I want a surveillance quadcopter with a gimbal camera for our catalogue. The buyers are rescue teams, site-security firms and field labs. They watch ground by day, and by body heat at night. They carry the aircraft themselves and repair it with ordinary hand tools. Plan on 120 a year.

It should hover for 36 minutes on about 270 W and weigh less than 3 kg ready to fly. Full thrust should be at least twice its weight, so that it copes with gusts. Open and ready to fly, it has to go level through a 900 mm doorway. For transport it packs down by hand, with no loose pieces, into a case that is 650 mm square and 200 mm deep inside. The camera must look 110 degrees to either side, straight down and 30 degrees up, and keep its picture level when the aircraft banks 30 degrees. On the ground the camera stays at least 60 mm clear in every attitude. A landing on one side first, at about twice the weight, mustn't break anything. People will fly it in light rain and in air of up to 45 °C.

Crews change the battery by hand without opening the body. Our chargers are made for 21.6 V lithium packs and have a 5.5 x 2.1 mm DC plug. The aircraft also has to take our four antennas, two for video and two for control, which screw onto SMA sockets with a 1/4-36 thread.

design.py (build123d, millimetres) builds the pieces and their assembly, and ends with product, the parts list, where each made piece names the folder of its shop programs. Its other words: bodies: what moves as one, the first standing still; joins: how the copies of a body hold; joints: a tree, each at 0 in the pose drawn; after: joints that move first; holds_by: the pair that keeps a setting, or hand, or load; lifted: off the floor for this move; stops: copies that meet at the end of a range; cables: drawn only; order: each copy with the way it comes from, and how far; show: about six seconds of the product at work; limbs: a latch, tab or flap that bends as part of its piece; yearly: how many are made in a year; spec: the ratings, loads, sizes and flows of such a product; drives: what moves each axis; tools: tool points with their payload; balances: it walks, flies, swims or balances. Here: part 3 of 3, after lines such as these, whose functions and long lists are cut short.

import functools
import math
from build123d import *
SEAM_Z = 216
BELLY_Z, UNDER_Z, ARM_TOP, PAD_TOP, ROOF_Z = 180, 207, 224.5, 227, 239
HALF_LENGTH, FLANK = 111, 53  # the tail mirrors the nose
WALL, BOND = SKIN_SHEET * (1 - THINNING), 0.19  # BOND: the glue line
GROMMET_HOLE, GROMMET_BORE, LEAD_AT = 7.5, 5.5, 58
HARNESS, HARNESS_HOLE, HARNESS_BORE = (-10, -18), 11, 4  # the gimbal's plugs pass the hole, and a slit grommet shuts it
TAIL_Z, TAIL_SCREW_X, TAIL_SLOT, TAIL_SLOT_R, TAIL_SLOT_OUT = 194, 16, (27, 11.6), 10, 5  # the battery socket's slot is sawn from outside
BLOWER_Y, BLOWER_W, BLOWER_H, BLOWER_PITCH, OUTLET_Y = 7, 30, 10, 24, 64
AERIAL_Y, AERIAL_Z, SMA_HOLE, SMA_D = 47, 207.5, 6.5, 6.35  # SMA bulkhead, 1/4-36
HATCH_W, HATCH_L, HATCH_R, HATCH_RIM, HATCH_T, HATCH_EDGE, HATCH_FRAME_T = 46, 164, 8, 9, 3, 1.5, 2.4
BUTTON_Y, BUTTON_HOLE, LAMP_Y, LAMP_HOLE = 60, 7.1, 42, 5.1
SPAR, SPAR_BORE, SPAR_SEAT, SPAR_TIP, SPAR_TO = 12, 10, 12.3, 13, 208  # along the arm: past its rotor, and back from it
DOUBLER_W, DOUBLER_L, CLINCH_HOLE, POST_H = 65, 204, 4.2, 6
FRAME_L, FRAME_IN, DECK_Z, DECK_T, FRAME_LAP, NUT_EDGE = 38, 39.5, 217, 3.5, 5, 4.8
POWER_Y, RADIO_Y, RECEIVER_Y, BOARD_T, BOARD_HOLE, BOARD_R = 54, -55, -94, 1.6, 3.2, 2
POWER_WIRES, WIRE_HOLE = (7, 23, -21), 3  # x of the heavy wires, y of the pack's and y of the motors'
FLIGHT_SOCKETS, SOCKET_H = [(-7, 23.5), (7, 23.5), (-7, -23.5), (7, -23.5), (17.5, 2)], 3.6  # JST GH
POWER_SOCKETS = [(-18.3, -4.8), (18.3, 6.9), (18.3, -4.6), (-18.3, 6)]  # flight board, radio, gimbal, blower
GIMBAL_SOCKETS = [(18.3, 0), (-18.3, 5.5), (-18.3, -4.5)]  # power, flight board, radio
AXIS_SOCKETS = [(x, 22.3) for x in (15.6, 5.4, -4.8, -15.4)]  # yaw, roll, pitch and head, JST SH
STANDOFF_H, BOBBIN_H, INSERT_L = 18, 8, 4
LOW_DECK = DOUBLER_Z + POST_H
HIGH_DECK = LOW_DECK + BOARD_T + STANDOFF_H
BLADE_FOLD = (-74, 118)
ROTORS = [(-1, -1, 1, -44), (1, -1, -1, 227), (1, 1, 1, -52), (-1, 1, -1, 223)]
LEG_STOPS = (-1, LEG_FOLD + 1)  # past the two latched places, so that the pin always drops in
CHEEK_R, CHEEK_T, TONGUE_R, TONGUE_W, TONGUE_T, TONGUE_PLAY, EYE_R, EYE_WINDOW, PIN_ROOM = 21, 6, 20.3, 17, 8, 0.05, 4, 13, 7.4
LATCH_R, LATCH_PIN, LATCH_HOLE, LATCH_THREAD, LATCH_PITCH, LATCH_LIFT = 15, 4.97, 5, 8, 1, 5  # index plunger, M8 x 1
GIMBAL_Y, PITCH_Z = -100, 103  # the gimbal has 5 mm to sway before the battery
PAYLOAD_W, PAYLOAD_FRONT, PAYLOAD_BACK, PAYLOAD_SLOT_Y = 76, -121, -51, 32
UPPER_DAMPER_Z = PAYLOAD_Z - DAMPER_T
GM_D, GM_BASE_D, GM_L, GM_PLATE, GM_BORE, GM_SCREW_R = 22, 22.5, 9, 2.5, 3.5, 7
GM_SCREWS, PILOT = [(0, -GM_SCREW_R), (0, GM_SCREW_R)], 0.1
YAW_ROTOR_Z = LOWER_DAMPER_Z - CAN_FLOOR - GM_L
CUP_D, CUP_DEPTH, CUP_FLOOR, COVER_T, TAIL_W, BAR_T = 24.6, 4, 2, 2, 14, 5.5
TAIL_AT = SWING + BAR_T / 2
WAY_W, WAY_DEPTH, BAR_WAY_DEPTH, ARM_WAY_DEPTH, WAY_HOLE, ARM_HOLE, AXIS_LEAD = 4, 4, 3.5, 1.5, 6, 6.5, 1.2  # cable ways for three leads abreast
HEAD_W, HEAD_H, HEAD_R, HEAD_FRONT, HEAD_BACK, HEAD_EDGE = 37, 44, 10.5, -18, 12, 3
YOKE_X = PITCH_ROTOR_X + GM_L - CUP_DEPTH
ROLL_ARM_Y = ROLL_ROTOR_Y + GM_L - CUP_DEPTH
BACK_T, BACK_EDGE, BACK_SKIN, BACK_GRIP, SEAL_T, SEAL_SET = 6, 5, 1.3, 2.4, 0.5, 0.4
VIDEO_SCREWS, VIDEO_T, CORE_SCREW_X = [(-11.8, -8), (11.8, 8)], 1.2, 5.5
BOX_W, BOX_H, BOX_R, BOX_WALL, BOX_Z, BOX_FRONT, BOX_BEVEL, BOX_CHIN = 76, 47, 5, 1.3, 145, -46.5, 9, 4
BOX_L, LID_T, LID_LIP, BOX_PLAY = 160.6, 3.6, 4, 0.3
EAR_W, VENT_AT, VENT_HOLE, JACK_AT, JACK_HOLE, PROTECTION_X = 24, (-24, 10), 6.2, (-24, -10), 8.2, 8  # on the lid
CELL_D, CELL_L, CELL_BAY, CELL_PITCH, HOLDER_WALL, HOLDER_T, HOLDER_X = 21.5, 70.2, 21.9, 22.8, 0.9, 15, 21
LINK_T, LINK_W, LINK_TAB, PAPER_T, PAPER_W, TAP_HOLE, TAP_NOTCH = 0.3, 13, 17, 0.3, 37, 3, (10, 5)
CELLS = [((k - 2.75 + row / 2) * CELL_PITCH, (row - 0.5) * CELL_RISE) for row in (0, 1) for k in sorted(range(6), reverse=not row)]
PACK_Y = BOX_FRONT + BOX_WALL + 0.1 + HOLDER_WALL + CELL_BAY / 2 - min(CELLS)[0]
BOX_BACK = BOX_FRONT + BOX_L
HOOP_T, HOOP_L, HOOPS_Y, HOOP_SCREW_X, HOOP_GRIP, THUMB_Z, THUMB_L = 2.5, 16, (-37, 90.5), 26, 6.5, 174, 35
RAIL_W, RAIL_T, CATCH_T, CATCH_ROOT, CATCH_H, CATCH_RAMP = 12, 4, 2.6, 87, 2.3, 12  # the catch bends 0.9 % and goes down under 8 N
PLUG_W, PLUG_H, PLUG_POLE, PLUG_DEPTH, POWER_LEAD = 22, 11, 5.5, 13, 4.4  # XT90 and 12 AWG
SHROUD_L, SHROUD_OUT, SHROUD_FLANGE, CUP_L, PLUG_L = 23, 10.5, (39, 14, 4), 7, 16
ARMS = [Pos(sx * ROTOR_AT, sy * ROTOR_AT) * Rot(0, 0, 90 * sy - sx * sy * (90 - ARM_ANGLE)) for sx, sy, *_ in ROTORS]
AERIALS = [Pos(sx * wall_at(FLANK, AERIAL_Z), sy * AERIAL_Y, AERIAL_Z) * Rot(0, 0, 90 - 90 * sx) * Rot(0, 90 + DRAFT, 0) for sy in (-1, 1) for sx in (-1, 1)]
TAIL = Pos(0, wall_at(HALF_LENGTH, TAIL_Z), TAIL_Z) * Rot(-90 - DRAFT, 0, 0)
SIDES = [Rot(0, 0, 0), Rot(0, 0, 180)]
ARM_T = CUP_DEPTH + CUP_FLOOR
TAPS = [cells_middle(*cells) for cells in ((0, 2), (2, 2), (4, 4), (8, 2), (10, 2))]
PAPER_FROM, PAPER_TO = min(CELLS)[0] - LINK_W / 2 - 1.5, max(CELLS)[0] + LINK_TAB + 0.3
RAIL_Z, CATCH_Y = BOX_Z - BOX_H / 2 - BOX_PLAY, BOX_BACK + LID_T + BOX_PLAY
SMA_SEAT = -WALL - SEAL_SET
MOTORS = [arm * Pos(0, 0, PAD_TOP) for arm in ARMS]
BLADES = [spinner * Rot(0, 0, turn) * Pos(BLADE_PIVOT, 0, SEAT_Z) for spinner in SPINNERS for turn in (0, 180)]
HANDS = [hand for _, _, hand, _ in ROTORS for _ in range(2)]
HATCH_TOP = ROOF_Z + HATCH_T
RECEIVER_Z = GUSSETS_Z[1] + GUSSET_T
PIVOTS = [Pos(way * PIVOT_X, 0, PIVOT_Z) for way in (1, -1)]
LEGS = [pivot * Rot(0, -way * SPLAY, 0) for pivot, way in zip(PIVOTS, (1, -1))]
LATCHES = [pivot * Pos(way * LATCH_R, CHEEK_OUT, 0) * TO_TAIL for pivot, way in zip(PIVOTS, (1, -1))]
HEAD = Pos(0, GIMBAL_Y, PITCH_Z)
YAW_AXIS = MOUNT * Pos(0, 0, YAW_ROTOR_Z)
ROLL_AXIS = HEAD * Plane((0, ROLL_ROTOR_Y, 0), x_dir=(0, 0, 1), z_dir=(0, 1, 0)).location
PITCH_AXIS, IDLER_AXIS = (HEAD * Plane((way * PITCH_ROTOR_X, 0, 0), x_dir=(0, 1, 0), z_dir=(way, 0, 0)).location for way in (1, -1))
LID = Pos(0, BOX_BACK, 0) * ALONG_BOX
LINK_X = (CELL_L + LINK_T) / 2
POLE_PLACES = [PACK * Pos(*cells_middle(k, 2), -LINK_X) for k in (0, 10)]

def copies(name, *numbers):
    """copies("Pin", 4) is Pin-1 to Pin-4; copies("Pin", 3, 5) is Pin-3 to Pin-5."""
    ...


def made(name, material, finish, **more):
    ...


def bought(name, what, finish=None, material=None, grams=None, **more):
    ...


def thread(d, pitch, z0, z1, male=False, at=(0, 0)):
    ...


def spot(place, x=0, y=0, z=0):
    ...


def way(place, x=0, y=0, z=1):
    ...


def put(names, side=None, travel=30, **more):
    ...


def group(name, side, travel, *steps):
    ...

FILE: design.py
def lead(d, finish, *corners, bend=4):
    """A cable through corners (x, y, z) or (body, x, y, z), each rounded to so many diameters as far as its straights allow."""
    bodies = [c[0] if len(c) > 3 else "frame" for c in corners]
    at = [Vector(*c[-3:]) for c in corners]
    runs = [b - a for a, b in zip(at, at[1:])]
    want = [0, *(bend * d * math.tan(math.radians(a.get_angle(b)) / 2) for a, b in zip(runs, runs[1:])), 0]
    share = [min(1, 0.98 * run.length / (a + b + 1e-9)) for run, a, b in zip(runs, want, want[1:])]
    through = [[bodies[0], at[0], runs[0].normalized()]]
    for k in range(1, len(runs)):
        back, (before, after) = want[k] * min(share[k - 1:k + 1]), (run.normalized() for run in runs[k - 1:k + 1])
        through += [[bodies[k], at[k] - before * back, before], [bodies[k], at[k] + after * back, after]]
    return {"d": d, "finish": finish, "through": through + [[bodies[-1], at[-1], runs[-1].normalized()]]}


UP, DOWN, LEFT, RIGHT, AHEAD, BEHIND = (0, 0, 1), (0, 0, -1), (-1, 0, 0), (1, 0, 0), (0, -1, 0), (0, 1, 0)
ALU, SHEET_ALU, DARK, PRINTED = "aluminium 6061-T6", "aluminium 5052-H32", "#2a2b2e anodised aluminium", "#1b1b1d plastic"
BLADE_NAMES = [f"{'CCW' if hand > 0 else 'CW'} blade-{k // 4 * 2 + k % 2 + 1}" for k, hand in enumerate(HANDS)]
MOTOR_KIT = "frameless outrunner motor 4006, 18 slots, 24 poles, 380 rpm/V, 22.2 V 16 A"
GIMBAL_MOTOR = "hollow-shaft gimbal motor 22 x 9 with bearings, magnetic encoder, pin stop and flying lead, 12 V 0.5 A"
PLUNGER, ANTENNA = "spring index plunger M8 x 1, hardened pin 5, stroke 5", "stub antenna with right-angle SMA plug"
SMA_PITCH = 25.4 / 36


def motor_steps(k):
    """The base is screwed to a hollow nest. A tube through its empty lower seat backs the upper inner ring as the shaft goes in;
    the lower bearing follows under a punch that bears on both rings, with a stop on the shaft's top, so that no press loads the balls."""
    n, motor = k + 1, MOTORS[k]
    lower, upper = ([f"Outer ring-{m}", f"Inner ring-{m}"] for m in (2 * n - 1, 2 * n))
    return [*group(f"motor {n}", UP, 40, put(f"Motor base-{n}"), put(upper, UP, 10), put(f"Stator-{n}", UP, 15),
                   *group(f"bell {n}", UP, 25, put(f"Bell-{n}"), put(f"Motor shaft-{n}", UP, 25), put(f"Magnet ring-{n}", DOWN, 20)),
                   put(lower, DOWN, 10), put(f"Shim-{n}", DOWN, 10), put(f"Clip-{n}", way(motor, -1, 0, 0), 25))]


def spar_steps(n):
    arms = (2 * n - 2, 2 * n - 1)
    return group(f"spars {n}", UP, 30, put(f"Spar frame-{n}"), put(f"Spar gusset-{2 * n - 1}", DOWN, 10), put(f"Spar gusset-{2 * n}", UP, 10),
                 *[put(f"Spar-{k + 1}", way(ARMS[k], 1, 0, 0), 45) for k in arms],
                 *[put(f"Seam strip-{2 * k + first}", way(ARMS[k], 0, side, 0), 5) for k in arms for first, side in ((1, -1), (2, 1))])


def leg_steps(k):
    n, out, along = k + 1, (RIGHT, LEFT)[k], way(LEGS[k])
    inward = way(LEGS[k] * SIDES[k], -1, 0, 0)
    return [put(f"Leg bracket-{n}", out), put(copies("Upper bracket screw", 2 * n - 1, 2 * n) + copies("Lower bracket screw", 2 * n - 1, 2 * n), out),
            *group(f"leg {n}", out, 40, put(f"Skid tee-{n}"), put(f"Skid tube-{n}", AHEAD, 150),
                   put(f"Foam sleeve-{2 * n - 1}", AHEAD, 110), put(f"Foam sleeve-{2 * n}", BEHIND, 110), put(f"End cap-{2 * n - 1}", AHEAD), put(f"End cap-{2 * n}", BEHIND),
                   put(f"Leg tube-{n}", along), put(f"Leg knuckle-{n}", along), put(f"Tee screw-{n}", inward), put(f"Tee nut-{n}", [-v for v in inward])),
            put(f"Leg pin-{n}", AHEAD, 25), put(f"Clip-{n + 4}", out, 20),
            put([f"Latch body-{n}", f"Latch pin-{n}"], BEHIND, 20)]


def arm_steps(n, side):
    return [put(f"Gimbal arm-{n}", side, 15), put(f"Arm cover-{n}", side, 10), put(copies("Cup screw", 2 * n - 1, 2 * n), side, 10)]


def camera_steps():
    return group("camera", BEHIND, 90, put("Camera head-1"), put(["Daylight window-1", "Thermal window-1"], AHEAD, 10), put("Bezel-1", AHEAD, 10),
                 put(["Gimbal stator-3", "Gimbal rotor-3"], RIGHT, 10), put(copies("Gimbal screw", 5, 6), path=[(-8, 0, 0), (0, 30, 0)]),
                 put("Idler axle-1", LEFT, 10), put(copies("Gimbal screw", 7, 8), LEFT, 15), put("Head seal-1", BEHIND, 10),
                 *group("cameras", BEHIND, 35, put("Video board-1"), put(["Daylight camera-1", "Thermal camera-1"], AHEAD, 10), put(copies("Gimbal screw", 9, 12), BEHIND, 10),
                        put("Heat pad-1", BEHIND, 10), put("Head back-1", BEHIND, 10), put(copies("Gimbal screw", 13, 14), AHEAD)),
                 put(copies("Head screw", 4), BEHIND, 15),
                 *group("idler", LEFT, 10, put("Idler seat-1"), put(["Outer ring-9", "Inner ring-9"], LEFT, 10)), *arm_steps(2, RIGHT),
                 *group("yoke", LEFT, 15, put("Yoke bar-1"), put(["Gimbal stator-2", "Gimbal rotor-2"], BEHIND, 10), put(copies("Gimbal screw", 3, 4), AHEAD, 10)),
                 put(copies("Tail screw", 3, 4), RIGHT, 15), *arm_steps(3, LEFT), put(copies("Tail screw", 5, 6), LEFT, 15), *arm_steps(1, BEHIND))


def motor_lead(k):
    """Out under the bell, over the arm into its grommet, and through the spar, where a cord laid before bonding draws it, to the speed controller."""
    (sx, sy, *_), arm, slope = ROTORS[k], ARMS[k], 0.9
    over, under, middle = PAD_TOP + 4.6, SEAM_Z - 1, ARM_TOP - WALL / 2
    along = [(-12, over), ((over - middle) / slope - LEAD_AT, over), ((under - middle) / slope - LEAD_AT, under), (-SPAR_TO - 9, under)]
    inside = [(sx * 33, -50, 199), (sx * 33, 28, 199)] if sy < 0 else [(sx * 28, POWER_Y + 20, 200)]
    return lead(3.2, "black rubber", *[spot(arm, x, 0, z) for x, z in along], *inside, (sx * 22.5, POWER_Y + sy * 9, LOW_DECK + BOARD_T / 2))


def battery_leads(side, finish):
    """One pole: from its end link to the protection board, on to the plug, from the socket to the power board, and down to the speed controller."""
    pole, x, out = POLE_PLACES[side > 0], side * PLUG_POLE, SHROUD_OUT + PLUG_L
    tab, (wire, pack, motors) = CELL_PITCH / 2 + LINK_TAB - 2.5, POWER_WIRES
    return [lead(POWER_LEAD, finish, *corners) for corners in (
        [spot(pole, tab), spot(pole, tab, 0, 10), (-6, BOX_BACK - BOARD_T - POWER_LEAD / 2, pole.position.Z)],
        [(x, BOX_BACK, BOX_Z), (x, HALF_LENGTH + out + 17, BOX_Z), spot(TAIL, x, 0, out + 18), spot(TAIL, x, 0, out)],
        [spot(TAIL, x, 0, SHROUD_OUT - SHROUD_L - CUP_L), (side * wire, POWER_Y + pack + 2, TAIL_Z + 1.5), (side * wire, POWER_Y + pack, HIGH_DECK)],
        [(side * wire, POWER_Y + motors, z) for z in (HIGH_DECK, LOW_DECK + BOARD_T)])]

def plug(socket, y, top):
    """Up out of a socket of the board at y."""
    return [(socket[0], y + socket[1], z) for z in (top + SOCKET_H, top + SOCKET_H + 5.5)]


def signal_lead(socket, *corners):
    """From a socket of the flight board, on under the hatch."""
    return lead(1.6, "grey rubber", *plug(FLIGHT_SOCKETS[socket], 0, FLIGHT_TOP), *corners, bend=3)


def supply_lead(socket, *corners):
    return lead(1.6, "red rubber", *plug(POWER_SOCKETS[socket], POWER_Y, STACK_TOP), *corners, bend=3)


def balancing_lead(side, tap):
    """From a link through its cover, along the box's wall and through the cover's notch to the protection board."""
    (y, z), x, notch, lane = TAPS[tap], side * (BOX_W / 2 - BOX_WALL - 0.5), PAPER_TO - 3, tap - 2
    corners = [(side * (LINK_X + LINK_T), y - 1.2, z), (x, y + 0.6, z), (x, y + 6, z), (x, notch - 12, lane), (x, notch, lane), (side * 31, notch, lane)]
    return lead(0.6, "white rubber", *[(x, PACK_Y + y, BOX_Z + z) for x, y, z in corners], (side * 20 - PROTECTION_X, BOX_BACK - BOARD_T, BOX_Z + lane), bend=3)


def gimbal_lead(k):
    """From the gimbal board out through the belly, in a slack loop to the gimbal, and through the hollow shafts to the yaw (0), roll (1) or pitch (2) motor or the head (3)."""
    (x, y), (hole_x, hole_y), over = AXIS_SOCKETS[k], HARNESS, UPPER_DAMPER_Z - 2.6
    beside, above, lane, shift = 0.65 * (1 - k // 2 * 2), 0.65 * (-1) ** k, 1.25 * (2 - k), 0.75 * (-1) ** k
    loop = [(hole_x, hole_y, 192), (hole_x, hole_y, 174.5), (hole_x, -52, 174.5), (0, GIMBAL_Y + PAYLOAD_SLOT_Y + 4, 168), (0, GIMBAL_Y + PAYLOAD_SLOT_Y - 2, over)]
    roll_arm, pitch_arm, in_bar, motor = ROLL_ARM_Y + IN_ARM, YOKE_X + IN_ARM, TAIL_AT - 0.3, (IN_ARM - CUP_DEPTH) / 2
    to_roll = [("frame", 0.55 * lane, -shift / 1.3, over - PITCH_Z), ("yaw", 0.55 * lane, -shift / 1.3, TAIL_AT), ("yaw", lane, roll_arm, TAIL_AT)]
    to_pitch = [*to_roll, ("yaw", shift, roll_arm, 0), ("roll", 0, in_bar, shift), ("roll", pitch_arm, in_bar, shift)]
    inside = [[("frame", 2.6, 0, z - PITCH_Z) for z in (over, YAW_ROTOR_Z + GM_L)],
              [*to_roll, ("yaw", lane, roll_arm, 4), ("yaw", lane, roll_arm - motor, 2.2)],
              [*to_pitch, ("roll", pitch_arm, 4, shift), ("roll", pitch_arm - motor, 2.4, shift)],
              [*to_pitch, ("roll", pitch_arm, 0, shift), ("pitch", 11.5, 0, 0), ("pitch", 11.5, HEAD_BACK + SEAL_SET - VIDEO_T, 0)]][k]
    return lead(AXIS_LEAD, "black rubber", *plug((x, y), RADIO_Y, STACK_TOP + 0.7), (x, -23.5, STACK_TOP + SOCKET_H + 6.2), (x, -23.5, 205),
                *[(x + beside, y - above, z + above) for x, y, z in loop], *[(body, x, GIMBAL_Y + y, PITCH_Z + z) for body, x, y, z in inside], bend=3.1)


IN_ARM = ARM_T - ARM_WAY_DEPTH / 2
FLIGHT_TOP, STACK_TOP = DECK_Z + BOBBIN_H + BOARD_T, HIGH_DECK + BOARD_T
UNDER_HATCH, OVER_DECK, RADIO_Z = FLIGHT_TOP + SOCKET_H + 5.5, DECK_Z + 4, LOW_DECK + 8
LINK_NAMES = [*copies("Row link", 2), "Cell link-1", *copies("Row link", 3, 4)]

product = {
    "name": "Surveillance quadcopter with gimbal camera",
    "yearly": 120,
    "pieces": {
        **made("Lower skin", "PC", "#e9eaec paint"), **made("Upper skin", "PC", "#e9eaec paint"), **made("Hatch", "PC", "#e9eaec paint"),
        **made("Arm core", "ASA", "light grey plastic"), **made("Centre frame", "ASA", "light grey plastic"), **made("Hatch frame", "ASA", "light grey plastic"),
        **made("Spar frame", "ASA", "light grey plastic"), **made("Seam strip", "ASA", "light grey plastic"), **made("Spar gusset", SHEET_ALU, "aluminium"),
        **bought("Spar", "pultruded carbon square tube 12 x 12 x 1, cut to length and slotted", "#1d1d20 plastic", "carbon fibre", 14.5), **made("Nut plate", SHEET_ALU, "aluminium"),
        **made("Crush sleeve", ALU, "aluminium"), **made("Belly doubler", SHEET_ALU, "aluminium"), **made("Hatch gasket", "foam", "#222224 foam"),
        **made("Power board", "FR4", "green plastic"), **made("Flight board", "FR4", "green plastic"), **made("Gimbal board", "FR4", "green plastic"),
        **made("Motor base", ALU, "aluminium"), **made("Bell", ALU, "polished aluminium"), **made("Motor shaft", "stainless steel 420", "stainless steel"),
        **made("CCW blade", "PA6-GF30", PRINTED), **made("CW blade", "PA6-GF30", PRINTED),
        **made("Blade bush", "stainless steel 303", "stainless steel"), **made("Propeller cap", SHEET_ALU, "aluminium"),
        **made("Leg bracket", ALU, DARK), **made("Leg knuckle", ALU, DARK), **made("Leg pin", "stainless steel 303", "stainless steel"),
        **made("Skid tee", "ASA", PRINTED), **made("Foam sleeve", "foam", "#222224 foam"),
        **made("Payload plate", "phenolic laminate", PRINTED), **made("Upper damper plate", SHEET_ALU, DARK), **made("Lower damper plate", SHEET_ALU, DARK),
        **made("Yaw can", ALU, DARK), **made("Yaw arm", ALU, DARK), **made("Gimbal arm", ALU, DARK), **made("Arm cover", ALU, DARK), **made("Yoke bar", ALU, DARK),
        **made("Idler axle", ALU, DARK), **made("Idler seat", ALU, "aluminium"), **made("Camera head", ALU, DARK), **made("Head back", ALU, DARK),
        **made("Head seal", "silicone", "black rubber"), **made("Bezel", ALU, "#e0702a anodised aluminium"),
        **made("Battery hoop", "ASA", PRINTED), **made("Battery rail", "ASA", PRINTED), **made("Battery box", "ABS V0", "#1b1b1d paint"), **made("Battery lid", "ABS V0", "#1b1b1d paint"),
        **made("Cell holder", "ABS V0", "light grey plastic"), **made("Link cover", "card", "green plastic"),
        **made("Cell link", "copper", "copper"), **made("Row link", "copper", "copper"), **made("End link", "copper", "copper"),  # nickel-plated, and laser-welded to the cells
        **bought("Stator", MOTOR_KIT, "#8a4024 copper", "copper", 38), **bought("Magnet ring", MOTOR_KIT, "chrome", "steel", 17),
        **bought("Outer ring", "BEARING 684"), **bought("Inner ring", "BEARING 684"), **bought("Clip", "DIN6799 3.2", "stainless steel", flexible=True),
        **bought("Gimbal stator", GIMBAL_MOTOR, DARK, "aluminium", 7, threads=[thread(2, 0.4, GM_L, GM_L - GM_PLATE, at=at) for at in GM_SCREWS]),
        **bought("Gimbal rotor", GIMBAL_MOTOR, DARK, "aluminium", 6, threads=[thread(2, 0.4, 0, GM_PLATE, at=at) for at in GM_SCREWS]),
        **bought("Speed controller", "four-channel brushless speed controller, 6S, 4 x 40 A, 30.5 mm holes", "#24407a plastic", "FR4", 30),
        **bought("Radio", "video and control radio module, 12 V 5 W, Ethernet and serial", "aluminium", "aluminium", 45),
        **bought("Satellite receiver", "GNSS receiver with patch antenna and compass, 5 V 0.2 W", "#c9b79c plastic", "ceramic", 14),
        **bought("Video board", "two-channel video encoder board, 12 V 3 W, with inertial sensor", "green plastic", "FR4", 6),
        **bought("Heat pad", "silicone thermal pad 11 x 11 x 1, 5 W/mK", "#8fa3b8 rubber", "silicone", 0.3), **bought("Blower", "blower fan 30 x 30 x 10, 5 V 1 W", "black plastic", "PBT-GF30", 8),
        **bought("Daylight camera", "8 MP daylight camera core with lens", "black plastic", "aluminium", 10, threads=[thread(2, 0.4, 0, 4.5, at=(x, 0)) for x in (-CORE_SCREW_X, CORE_SCREW_X)]),
        **bought("Thermal camera", "256 x 192 thermal camera core with 4.3 mm f/1.0 lens", "black plastic", "aluminium", 14, threads=[thread(2, 0.4, 0, 4.5, at=(x, 0)) for x in (-CORE_SCREW_X, CORE_SCREW_X)]),
        **bought("Daylight window", "coated glass window 11 x 1", "#12301f glass", "glass", 0.2), **bought("Thermal window", "germanium window 7.5 x 1", "chrome", "glass", 0.2),
        **bought("Safety button", "sealed panel push-button switch M7 x 0.75, momentary, 24 V 1 A", "black plastic", "PA6", 2, threads=[thread(7, 0.75, -HATCH_T, 3, True)]),
        **bought("Button nut", "panel nut M7 x 0.75", "nickel", "brass", 0.6, threads=[thread(7, 0.75, 0, 1.8)]),
        **bought("Status lamp", "LED 5", "green plastic"), **bought("Vent", "membrane vent plug 6", "light grey plastic", "PA6", 0.3),
        **bought("Antenna socket", "SMA bulkhead socket on coaxial pigtail", "gold", "brass", 3, threads=[thread(SMA_D, SMA_PITCH, SMA_SEAT, 7, True)]),
        **bought("Antenna seal", "SMA sealing washer 6.35 x 8.5 x 0.5", "black rubber", "silicone", 0.02),
        **bought("Antenna nut", "SMA bulkhead nut 1/4-36", "gold", "brass", 0.4, threads=[thread(SMA_D, SMA_PITCH, 0, 2)]),
        **bought("Antenna plug", ANTENNA, "#e2c39a gold", "brass", 4, threads=[thread(SMA_D, SMA_PITCH, 2.5, 7.2)]),
        **bought("Video antenna", ANTENNA, "#27282a plastic", "ABS", 4), **bought("Control antenna", ANTENNA, "#27282a plastic", "ABS", 2),
        **bought("Cell", "lithium-ion cell 21700, 3.6 V 4.5 Ah 45 A", "#6f7f8c plastic", "steel", 69), **bought("Pole ring", "self-adhesive insulating ring for 21700 cells", "green plastic", "card", 0.07),
        **bought("Protection board", "6S lithium protection and balancing board with thermistor, 100 A fuse and charge cut-off; no discharge cut-off", "green plastic", "FR4", 12),
        **bought("Battery socket", "XT90 male connector with panel flange, 90 A", "yellow plastic", "PA6", 12,
                 threads=[thread(3, 0.5, -WALL, -WALL - SHROUD_FLANGE[2], at=(x, 0)) for x in (-TAIL_SCREW_X, TAIL_SCREW_X)]),
        **bought("Battery plug", "XT90-S female anti-spark connector, 90 A", "yellow plastic", "PA6", 8), **bought("Charge socket", "sealed DC socket 5.5 x 2.1, 5 A", "black plastic", "PA6", 3),
        **bought("Leg tube", "carbon tube 16 x 14", "#1d1d20 plastic", "carbon fibre", 14), **bought("Skid tube", "carbon tube 10 x 8", "#1d1d20 plastic", "carbon fibre", 11),
        **bought("End cap", "rubber tube cap 10", "black rubber", "rubber", 1), **bought("Grommet", "rubber grommet 7.5 x 5.5", "black rubber", "rubber", 0.1),
        **bought("Damper ball", "gimbal damper ball 11 for 6 mm holes", "#2c2c2e rubber", "silicone", 0.7), **bought("Harness grommet", "slit rubber grommet 11 x 4", "black rubber", "rubber", 0.3),
        **bought("Drop pin", "nylon anti-drop pin 2.5 x 18", "black plastic", "PA6", 0.15), **bought("Pin retainer", "nylon push-on retainer 2.5", "black plastic", "PA6", 0.05),
        **bought("Soft mount", "anti-vibration mount M3, 6.6 x 8, male-female", "#3b62a8 plastic", "brass", 1, threads=[thread(3, 0.5, 0, -INSERT_L, True), thread(3, 0.5, BOBBIN_H, BOBBIN_H - 5.2)]),  # rubber between two brass ends
        **bought("Latch body", PLUNGER, "blackened steel", "stainless steel", 5, threads=[thread(LATCH_THREAD, LATCH_PITCH, 0, -CHEEK_T, True)]),
        **bought("Latch pin", PLUNGER, "blackened steel", "stainless steel", 6),
        **bought("Standoff", "hexagon standoff M3 x 18, male-female", "brass", "brass", 3, threads=[thread(3, 0.5, 0, -5.5, True), thread(3, 0.5, STANDOFF_H, STANDOFF_H - 7)]),
        **bought("Thumb screw", "captive knurled thumb screw M3 x 35", "blackened steel", "stainless steel", 4, threads=[thread(3, 0.5, 6 - THUMB_L, -THUMB_L, True)]),
        **bought("Wave washer", "light curved spring washer 6.2 x 11 x 0.15, free height 0.8, 40 N/mm", "stainless steel", "stainless steel", 0.05, flexible=True),
        **bought("Spacer", "aluminium spacer 3.2 x 5 x 18", "aluminium", "aluminium", 0.6), **bought("Spring washer", "DIN137 M3", "stainless steel"),
        **bought("Shim", "shim washer 4 x 5.5 x 0.2", "brass", "brass", 0.02),
        **bought("Clinch nut", "CLINCH M3"), **bought("Board post", f"STANDOFF M3x{POST_H}"), **bought("Insert", "INSERT M3x4"), **bought("Hatch insert", "INSERT M2.5x4"),
        # Machine screws carry a nylon locking patch, since liquid threadlocker cracks polycarbonate; their names leave it out
        **{name: {"bought": size, "finish": finish} for name, size, finish in [
            ("Motor screw", "ISO7380 M3x25", "stainless steel"), ("Washer", "ISO7089 M3", "stainless steel"), ("Blade screw", "ISO7380 M3x10", "stainless steel"),
            ("Board screw", "ISO7380 M3x6", "stainless steel"), ("Hatch screw", "ISO7380 M2.5x8", "stainless steel"),
            ("Upper bracket screw", "ISO7380 M3x20", "black stainless steel"), ("Lower bracket screw", "ISO7380 M3x20", "black stainless steel"),
            ("Tee screw", "ISO4762 M3x12", "stainless steel"), ("Tee nut", "ISO10511 M3", "black stainless steel"),
            ("Hoop screw", "ISO7380 M3x12", "stainless steel"), ("Stack screw", "ISO7380 M3x25", "stainless steel"), ("Socket screw", "ISO7380 M3x6", "stainless steel"),
            ("Damper screw", "ISO7045 M2x6", "stainless steel"), ("Damper nut", "ISO4032 M2", "stainless steel"), ("Gimbal screw", "ISO4762 M2x5", "stainless steel"),
            ("Cup screw", "ISO10642 M2x6", "black stainless steel"), ("Tail screw", "ISO10642 M2x12", "black stainless steel"),
            ("Head screw", "ISO4762 M2x8", "black stainless steel"), ("Blower screw", "TAPPING 2.2x6.5", "stainless steel")]},
    },
    "bodies": {
        "frame": ["Lower skin-1"],
        **{f"rotor {n}": [f"{name}-{n}" for name in ("Bell", "Magnet ring", "Motor shaft", "Shim", "Clip", "Propeller cap")]
           + [copy for name in ("Inner ring", "Blade bush", "Wave washer", "Blade screw") for copy in copies(name, 2 * n - 1, 2 * n)] for n in range(1, 5)},
        **{f"blade {k + 1}": [name] for k, name in enumerate(BLADE_NAMES)},
        **{f"leg {n}": [f"{name}-{n}" for name in ("Leg knuckle", "Leg tube", "Skid tee", "Tee screw", "Tee nut", "Skid tube")]
           + copies("Foam sleeve", 2 * n - 1, 2 * n) + copies("End cap", 2 * n - 1, 2 * n) for n in (1, 2)},
        **{f"latch {n}": [f"Latch pin-{n}"] for n in (1, 2)},
        "yaw": ["Gimbal rotor-1", "Yaw arm-1", "Gimbal arm-1", "Arm cover-1", "Gimbal stator-2", *copies("Gimbal screw", 2), *copies("Cup screw", 2), *copies("Tail screw", 2)],
        "roll": ["Gimbal rotor-2", "Yoke bar-1", "Gimbal stator-3", "Idler seat-1", "Outer ring-9", *copies("Gimbal arm", 2, 3), *copies("Arm cover", 2, 3),
                 *copies("Gimbal screw", 3, 4), *copies("Cup screw", 3, 6), *copies("Tail screw", 3, 6)],
        "pitch": ["Camera head-1", "Gimbal rotor-3", "Idler axle-1", "Inner ring-9", "Bezel-1", "Daylight window-1", "Thermal window-1", "Head seal-1", "Head back-1", "Video board-1",
                  "Daylight camera-1", "Thermal camera-1", "Heat pad-1", *copies("Gimbal screw", 5, 14), *copies("Head screw", 4)],
    },
    "joins": [
        # The shell is glued with a tough polyurethane, which bears the different expansion of its plastics, carbon and aluminium
        *[[name, "Lower skin-1", "glue"] for name in ("Upper skin-1", "Belly doubler-1", "Centre frame-1", *copies("Arm core", 4), *copies("Spar frame", 2))],
        *[[name, "Upper skin-1", "glue"] for name in ("Hatch frame-1", "Centre frame-1", *copies("Arm core", 4), *copies("Spar frame", 2))],
        *[[f"Spar-{k + 1}", seat, "glue"] for k in range(4) for seat in (f"Arm core-{k + 1}", f"Spar frame-{k // 2 + 1}")],
        *[[name, seat, "glue"] for k, name in enumerate(copies("Seam strip", 8)) for seat in (f"Spar-{k // 2 + 1}", "Lower skin-1", "Upper skin-1")],
        *[[name, f"Spar frame-{k // 2 + 1}", "glue"] for k, name in enumerate(copies("Spar gusset", 4))],
        *[[name, "Centre frame-1", "glue"] for name in copies("Nut plate", 2)], *[[name, f"Nut plate-{k // 4 + 1}", "press"] for k, name in enumerate(copies("Clinch nut", 9, 16))],
        *[[name, f"Arm core-{k // 4 + 1}", "glue"] for k, name in enumerate(copies("Crush sleeve", 16))],
        *[[name, "Belly doubler-1", "press"] for name in copies("Clinch nut", 8) + copies("Board post", 8)],
        *[[name, "Centre frame-1", "press"] for name in copies("Insert", 4)], ["Insert-5", "Battery hoop-2", "press"], ["Insert-6", "Battery lid-1", "press"],
        *[[name, "Hatch frame-1", "press"] for name in copies("Hatch insert", 6)],
        ["Status lamp-1", "Hatch-1", "glue"], ["Vent-1", "Battery lid-1", "glue"], ["Satellite receiver-1", "Spar gusset-2", "glue"],
        *[[f"Pin retainer-{n}", f"Drop pin-{n}", "press"] for n in range(1, 5)], ["Heat pad-1", "Video board-1", "glue"],
        *[join for n in range(1, 5) for join in ([f"Stator-{n}", f"Motor base-{n}", "glue"], [f"Magnet ring-{n}", f"Bell-{n}", "glue"], [f"Motor shaft-{n}", f"Bell-{n}", "press"])],
        # Outer rings are pressed in with retaining compound; the shafts and the idler axle are a hand's push fit (h5) in the inner rings
        *[[f"{ring}-{k + 1}", f"{seat}-{k // 2 + 1}", "press"] for ring, seat in (("Outer ring", "Motor base"), ("Inner ring", "Motor shaft")) for k in range(8)],
        ["Outer ring-9", "Idler seat-1", "press"], ["Inner ring-9", "Idler axle-1", "press"],
        *[join for n in (1, 2) for join in ([f"Leg tube-{n}", f"Leg knuckle-{n}", "glue"], [f"Leg tube-{n}", f"Skid tee-{n}", "clamp"], [f"Leg tube-{n}", f"Skid tee-{n}", "glue"],
                                                [f"Skid tube-{n}", f"Skid tee-{n}", "glue"])],
        *[[f"{name}-{k + 1}", f"Skid tube-{k // 2 + 1}", "press"] for name in ("Foam sleeve", "End cap") for k in range(4)],
        *[[name, "Camera head-1", "glue"] for name in ("Bezel-1", "Daylight window-1", "Thermal window-1")],
        *[[name, holder, "glue"] for name in copies("Cell", 12) for holder in copies("Cell holder", 2)],
        *[[f"Pole ring-{n}", f"Cell-{n}", "glue"] for n in range(1, len(CELLS) + 1)],
        *[[link, name, "weld"] for k, link in enumerate(LINK_NAMES) for name in copies("Cell", 2 * k + 1, 2 * k + 4)],
        *[[f"Link cover-{k % 2 + 1}", link, "glue"] for k, link in enumerate(LINK_NAMES)],
        *[[link, name, "weld"] for link, first in (("End link-1", 1), ("End link-2", 11)) for name in copies("Cell", first, first + 1)],
        *[[holder, "Battery box-1", "glue"] for holder in copies("Cell holder", 2)],
        *[[name, "Battery lid-1", "glue"] for name in ("Protection board-1", "Charge socket-1", "Battery box-1")],
        *[["Battery rail-1", hoop, "glue"] for hoop in copies("Battery hoop", 2)],
    ],
    "joints": [
        *[{"name": f"rotor {k + 1}", "type": "hinge", "on": "frame", "moves": f"rotor {k + 1}", "at": spot(motor), "axis": UP} for k, motor in enumerate(MOTORS)],
        {"name": "yaw", "type": "hinge", "on": "frame", "moves": "yaw", "at": spot(YAW_AXIS), "axis": UP, "range": [-125, 125]},
        {"name": "roll", "type": "hinge", "on": "yaw", "moves": "roll", "at": spot(ROLL_AXIS), "axis": BEHIND, "range": [-45, 45]},
        {"name": "pitch", "type": "hinge", "on": "roll", "moves": "pitch", "at": spot(PITCH_AXIS), "axis": LEFT, "range": [-120, 80]},
        *[{"name": f"blade fold {k + 1}", "type": "hinge", "on": f"rotor {k // 2 + 1}", "moves": f"blade {k + 1}", "at": spot(at), "axis": (0, 0, hand), "range": BLADE_FOLD,
           "holds_by": [f"Wave washer-{k + 1}", name]} for k, (at, hand, name) in enumerate(zip(BLADES, HANDS, BLADE_NAMES))],
        *[{"name": f"latch {k + 1}", "type": "slide", "on": "frame", "moves": f"latch {k + 1}", "at": spot(at), "axis": BEHIND, "range": [0, LATCH_LIFT],
           "holds_by": [f"Latch pin-{k + 1}", f"Latch body-{k + 1}"]} for k, at in enumerate(LATCHES)],
        *[{"name": f"leg fold {n}", "type": "hinge", "on": "frame", "moves": f"leg {n}", "at": spot(at), "axis": axis, "range": LEG_STOPS, "after": {f"latch {n}": LATCH_LIFT},
           "holds_by": [f"Latch pin-{n}", f"Leg knuckle-{n}"], "lifted": True} for n, at, axis in zip((1, 2), PIVOTS, (AHEAD, BEHIND))],
    ],
    "stops": [{"joint": f"leg fold {n}", "at": at, "between": [f"Leg knuckle-{n}", f"Leg bracket-{n}"]} for n in (1, 2) for at in LEG_STOPS],
    "limbs": [{"name": "battery catch", "of": "Battery rail-1", "box": [[-RAIL_W, CATCH_ROOT + 2, -RAIL_T], [RAIL_W, CATCH_Y + CATCH_RAMP + 1, CATCH_H + 1]],
               "at": [0, CATCH_ROOT + 2, RAIL_Z - CATCH_T / 2], "axis": LEFT, "range": [0, 4.8]}],
    "drives": [
        *[{"joint": f"rotor {n}", "by": [f"Stator-{n}", f"Magnet ring-{n}"], "rated": 0.2, "peak": 0.4, "speed": 39000, "brake": False} for n in range(1, 5)],
        *[{"joint": name, "by": [f"Gimbal stator-{n}", f"Gimbal rotor-{n}"], "rated": 0.02, "peak": 0.03, "speed": 180, "brake": False} for n, name in enumerate(("yaw", "roll", "pitch"), 1)],
    ],
    "tools": [{"on": "Camera head-1", "at": spot(HEAD, y=HEAD_FRONT), "payload_kg": 0}],  # the payload is the camera itself
    "balances": True,
    # Rails: the pack, 21.6 V, 9 Ah and 80 A, through the fuse on its protection board and the XT90 to the power board; pulling the plug isolates everything.
    #   Nothing in the pack can switch it off in flight: the board cuts only the charge, which has its own socket, and the flight board lands on low voltage.
    #   In the pack: 12 AWG from the two end links' tabs, behind the cells, and a balancing wire from each link, with a 0.5 A fuse at the link.
    #   VBAT, 65 A at most: 12 AWG from the power board's shunt to the speed controller, and from each channel three 20 AWG phases (16 A) in one sleeve to its motor.
    #   VBAT through a 3 A fuse and three contacts a pole to the gimbal board, which makes its own 12 V, 3 A (three motors of 0.75 A at peak, the head through a 1 A fuse) and 3.3 V.
    #   12 V, 1 A, from the power board: radio (0.4 A).
    #   5 V, 1 A, from the power board: flight board, and through it the satellite receiver and the status lamp (0.5 A); the blower (0.2 A) through a fuse of its own.
    #   All converters on VBAT bear 60 V; its clamp holds 42 V.
    # The flight board sends four throttle signals to the speed controller; the safety button on one of its inputs holds them off.
    # Socket, power board and speed controller are soldered together on the bench and go in as one; every other lead unplugs under the hatch, the motors' at bullet plugs by the spars' roots.
    # The gimbal board has a three-phase driver and an encoder input for each axis. A motor's lead is six strands of 32 AWG FEP wire, 0.4 over the insulation, and the head's is seven.
    #   Their crimped contacts are threaded through the shafts as the gimbal is built, and then clicked into JST SH housings.
    # Silicone fills the arms' grommets, holds the gimbal's leads in their open ways, and seals the leads in the head's wall and the battery's lid
    "cables": [
        *[motor_lead(k) for k in range(4)], *battery_leads(1, "red rubber"), *battery_leads(-1, "black rubber"),
        *[balancing_lead(side, tap) for side, taps in ((1, (1, 2, 3)), (-1, (0, 1, 3, 4))) for tap in taps],
        lead(1.6, "red rubber", *[spot(LID, *JACK_AT, LID_T - z) for z in (13, 18)], spot(LID, -10, JACK_AT[1], LID_T - 18), spot(LID, -10, JACK_AT[1], -BOARD_T), bend=3),
        signal_lead(0, (-12, 34, UNDER_HATCH), *plug(POWER_SOCKETS[0], POWER_Y, STACK_TOP + 6)[1:], plug(POWER_SOCKETS[0], POWER_Y, STACK_TOP)[0]),
        signal_lead(1, (10, 34, UNDER_HATCH), (26, 40, 226), (26, 54, 199), (21, 54, LOW_DECK + BOARD_T)),
        signal_lead(2, (-7, -60, UNDER_HATCH), (-7, -74, RECEIVER_Z + 2), (-7, RECEIVER_Y + 12, RECEIVER_Z + 2)),
        signal_lead(3, (10, -34, UNDER_HATCH), (25, -42, 226), (27, -48, RADIO_Z), (20, -48, RADIO_Z)),
        signal_lead(3, (2, -34, UNDER_HATCH), *plug(GIMBAL_SOCKETS[1], RADIO_Y, STACK_TOP + 6)[1:], plug(GIMBAL_SOCKETS[1], RADIO_Y, STACK_TOP)[0]),
        signal_lead(4, (19, 30, UNDER_HATCH), (12, BUTTON_Y, 217.5), (0, BUTTON_Y, 217.5), (0, BUTTON_Y, HATCH_TOP - 19)),
        signal_lead(4, (16, 30, UNDER_HATCH), (12, LAMP_Y + 3, 229), (0, LAMP_Y, 229), (0, LAMP_Y, ROOF_Z - 5)),
        supply_lead(1, (31, 50, OVER_DECK), (31, -40, OVER_DECK), (27, -51, RADIO_Z), (20, -51, RADIO_Z)),
        supply_lead(2, (29, 40, OVER_DECK), (29, -46, OVER_DECK), *plug(GIMBAL_SOCKETS[0], RADIO_Y, STACK_TOP)[::-1]),
        supply_lead(3, (-30, 58, 217), (-28, 30, 188), (-BLOWER_W / 2, BLOWER_Y + 6, 187)),
        lead(1.6, "grey rubber", *plug(GIMBAL_SOCKETS[2], RADIO_Y, STACK_TOP), (-28, -62, STACK_TOP + 9), (-28, -62, RADIO_Z), (-20, -62, RADIO_Z), bend=3),
        *[lead(1.2, "tan rubber", spot(at, z=-WALL - 6), spot(at, z=-20), (math.copysign(27, at.position.X), RADIO_Y, RADIO_Z), (math.copysign(20, at.position.X), RADIO_Y, RADIO_Z))
          for at in AERIALS[:2]],
        *[lead(1.2, "tan rubber", spot(at, z=-WALL - 6), spot(at, z=-18), (side * 29, 20, 205), (side * 4, -14, 197.5), (side * 4, RADIO_Y + 26, 197.5)) for at, side in zip(AERIALS[2:], (-1, 1))],
        *[gimbal_lead(k) for k in range(4)],
    ],
    "order": [
        put("Lower skin-1"),
        *group("doubler", UP, 50, put("Belly doubler-1"), put(copies("Clinch nut", 8), UP, 10), put(copies("Board post", 8), DOWN, 10)),
        *group("centre frame", UP, 50, put("Centre frame-1"), put(copies("Insert", 4), UP, 10),
               *[step for n, side in ((1, LEFT), (2, RIGHT)) for step in group(f"nuts {n}", side, 15, put(f"Nut plate-{n}"), put(copies("Clinch nut", 4 * n + 5, 4 * n + 8), side, 10))]),
        put(copies("Arm core", 4), UP), put(copies("Crush sleeve", 16), UP),
        *spar_steps(1), *spar_steps(2),
        *group("upper skin", UP, 40, put("Upper skin-1"), *group("hatch frame", DOWN, 40, put("Hatch frame-1"), put(copies("Hatch insert", 6), UP, 10))),
        put(copies("Grommet", 4), UP, 10),
        *[step for n, at in enumerate(AERIALS, 1) for step in (put(f"Antenna seal-{n}", path=[way(at, z=-38), (0, 0, 50)]),
                                                               put(f"Antenna socket-{n}", path=[way(at, z=-38), (0, 0, 50)]), put(f"Antenna nut-{n}", way(at), 12))],
        *[step for k in range(4) for step in motor_steps(k)],
        put(copies("Washer", 16), DOWN, 10), put(copies("Motor screw", 16), DOWN),
        put("Blower-1", path=[(0, 0, 8), (0, 35, 0), (0, 0, 60)]), put(copies("Blower screw", 2), DOWN, 10),
        put("Battery socket-1", path=[way(TAIL, z=-14), (0, 0, 3), (0, -32, 0), (0, 0, 60)]), put(copies("Socket screw", 2), way(TAIL), 10),
        {"group": "power stack", "steps": [put("Speed controller-1"), put(copies("Spacer", 4), UP, 10), put("Power board-1", UP, 10)]},
        put("@power stack", path=[(0, 0, 2), (0, -5, 0), (0, 0, 60)]), put(copies("Stack screw", 4), UP, 60),
        put("Radio-1", path=[(0, 0, 2), (0, 6, 0), (0, 0, 60)]), put(copies("Standoff", 5, 8), UP, 60), put("Gimbal board-1", path=[(0, 0, 2), (0, 6, 0), (0, 0, 40)]),
        put(copies("Board screw", 4), UP, 40), put("Satellite receiver-1", path=[(0, 0, 1), (0, 30, 0), (0, 0, 30)]),
        put(copies("Soft mount", 4), UP, 40), put("Flight board-1", UP), put(copies("Board screw", 5, 8), UP),
        *leg_steps(0), *leg_steps(1),
        put(copies("Standoff", 4), DOWN, 10),
        *group("payload plate", DOWN, 15, put("Payload plate-1"), put("Upper damper plate-1", DOWN, 10), put(copies("Damper screw", 4), DOWN, 10), put(copies("Damper nut", 4), UP, 10)),
        put(copies("Board screw", 9, 12), DOWN),
        # The gimbal is built and wired whole on the bench, and then buttoned on by its four balls
        *group("gimbal", DOWN, 15, put(["Gimbal stator-1", "Gimbal rotor-1"]), put("Yaw can-1", UP, 15), put("Lower damper plate-1", UP, 10), put(copies("Damper screw", 5, 6), UP, 10),
               put("Yaw arm-1", DOWN, 10), put(copies("Gimbal screw", 2), DOWN, 15), *camera_steps(), put(copies("Tail screw", 2), BEHIND, 15), put(copies("Damper ball", 4), UP, 10)),
        put(copies("Drop pin", 4), DOWN, 18), put(copies("Pin retainer", 4), UP, 5), put("Harness grommet-1", DOWN, 10),
        put("Battery hoop-1", DOWN, 10), *group("rear hoop", DOWN, 10, put("Battery hoop-2"), put("Insert-5", AHEAD, 10)),
        put(copies("Washer", 17, 20), DOWN, 65), put(copies("Hoop screw", 4), DOWN, 65), put("Battery rail-1", path=[(0, 0, 8), (0, 150, 0)]),
        *group("battery", BEHIND, 180, put("Battery box-1"),
               *group("pack", BEHIND, 170, put("Cell holder-1"), put(copies("Cell", 12), RIGHT, 20), put("Cell holder-2", RIGHT, 20),
                      *[put([f"Pole ring-{k + 1}" for k in range(len(CELLS)) if k // 2 % 2 == flipped], side, 10) for flipped, side in enumerate((RIGHT, LEFT))],
                      put(LINK_NAMES[::2], RIGHT, 10), put([*LINK_NAMES[1::2], *copies("End link", 2)], LEFT, 10), put("Link cover-1", RIGHT, 10), put("Link cover-2", LEFT, 10)),
               *group("lid", BEHIND, 20, put("Battery lid-1"), put("Protection board-1", AHEAD, 15), put(["Charge socket-1", "Vent-1", "Insert-6"], BEHIND, 15))),
        put("Spring washer-1", BEHIND, 10), put("Thumb screw-1", BEHIND, 40),
        *[step for n, (at, whip) in enumerate(zip(AERIALS, copies("Video antenna", 2) + copies("Control antenna", 2)), 1) for step in [put([f"Antenna plug-{n}", whip], way(at), 10)]],
        put("Hatch gasket-1", UP, 10),
        *group("hatch", UP, 30, put("Hatch-1"), put("Safety button-1", DOWN, 15), put("Button nut-1", UP, 12), put("Status lamp-1", DOWN, 15)), put(copies("Hatch screw", 6), UP, 15),
        put(copies("Blade bush", 8), UP, 10), put(BLADE_NAMES, UP, 15), put(copies("Wave washer", 8), UP, 10), put(copies("Propeller cap", 4), UP, 10), put(copies("Blade screw", 8), UP, 15),
        put("Battery plug-1", way(TAIL), 15),
    ],
    "show": [{"move": {**{f"rotor {n}": hand * 360 * turns for n, (_, _, hand, _) in enumerate(ROTORS, 1)}, **look}, "seconds": 1.2, "steady": True}
             for turns, look in ((1, {"pitch": -35}), (3, {"yaw": 70, "roll": 15}), (5, {"yaw": -70, "roll": -15}), (7, {"yaw": 0, "roll": 0, "pitch": -90}), (9, {"pitch": 0}))],
    "spec": {"grams": 2350,
             "volts": 21.6, "watts": 270, "run_hours": 0.6,  # in hover
             # One rotor's full thrust, and a landing on one skid at twice the weight
             "loads": [{"on": "Motor base-1", "newtons": 19, "way": UP}, {"on": "Skid tube-1", "newtons": 49, "way": UP}]},
}
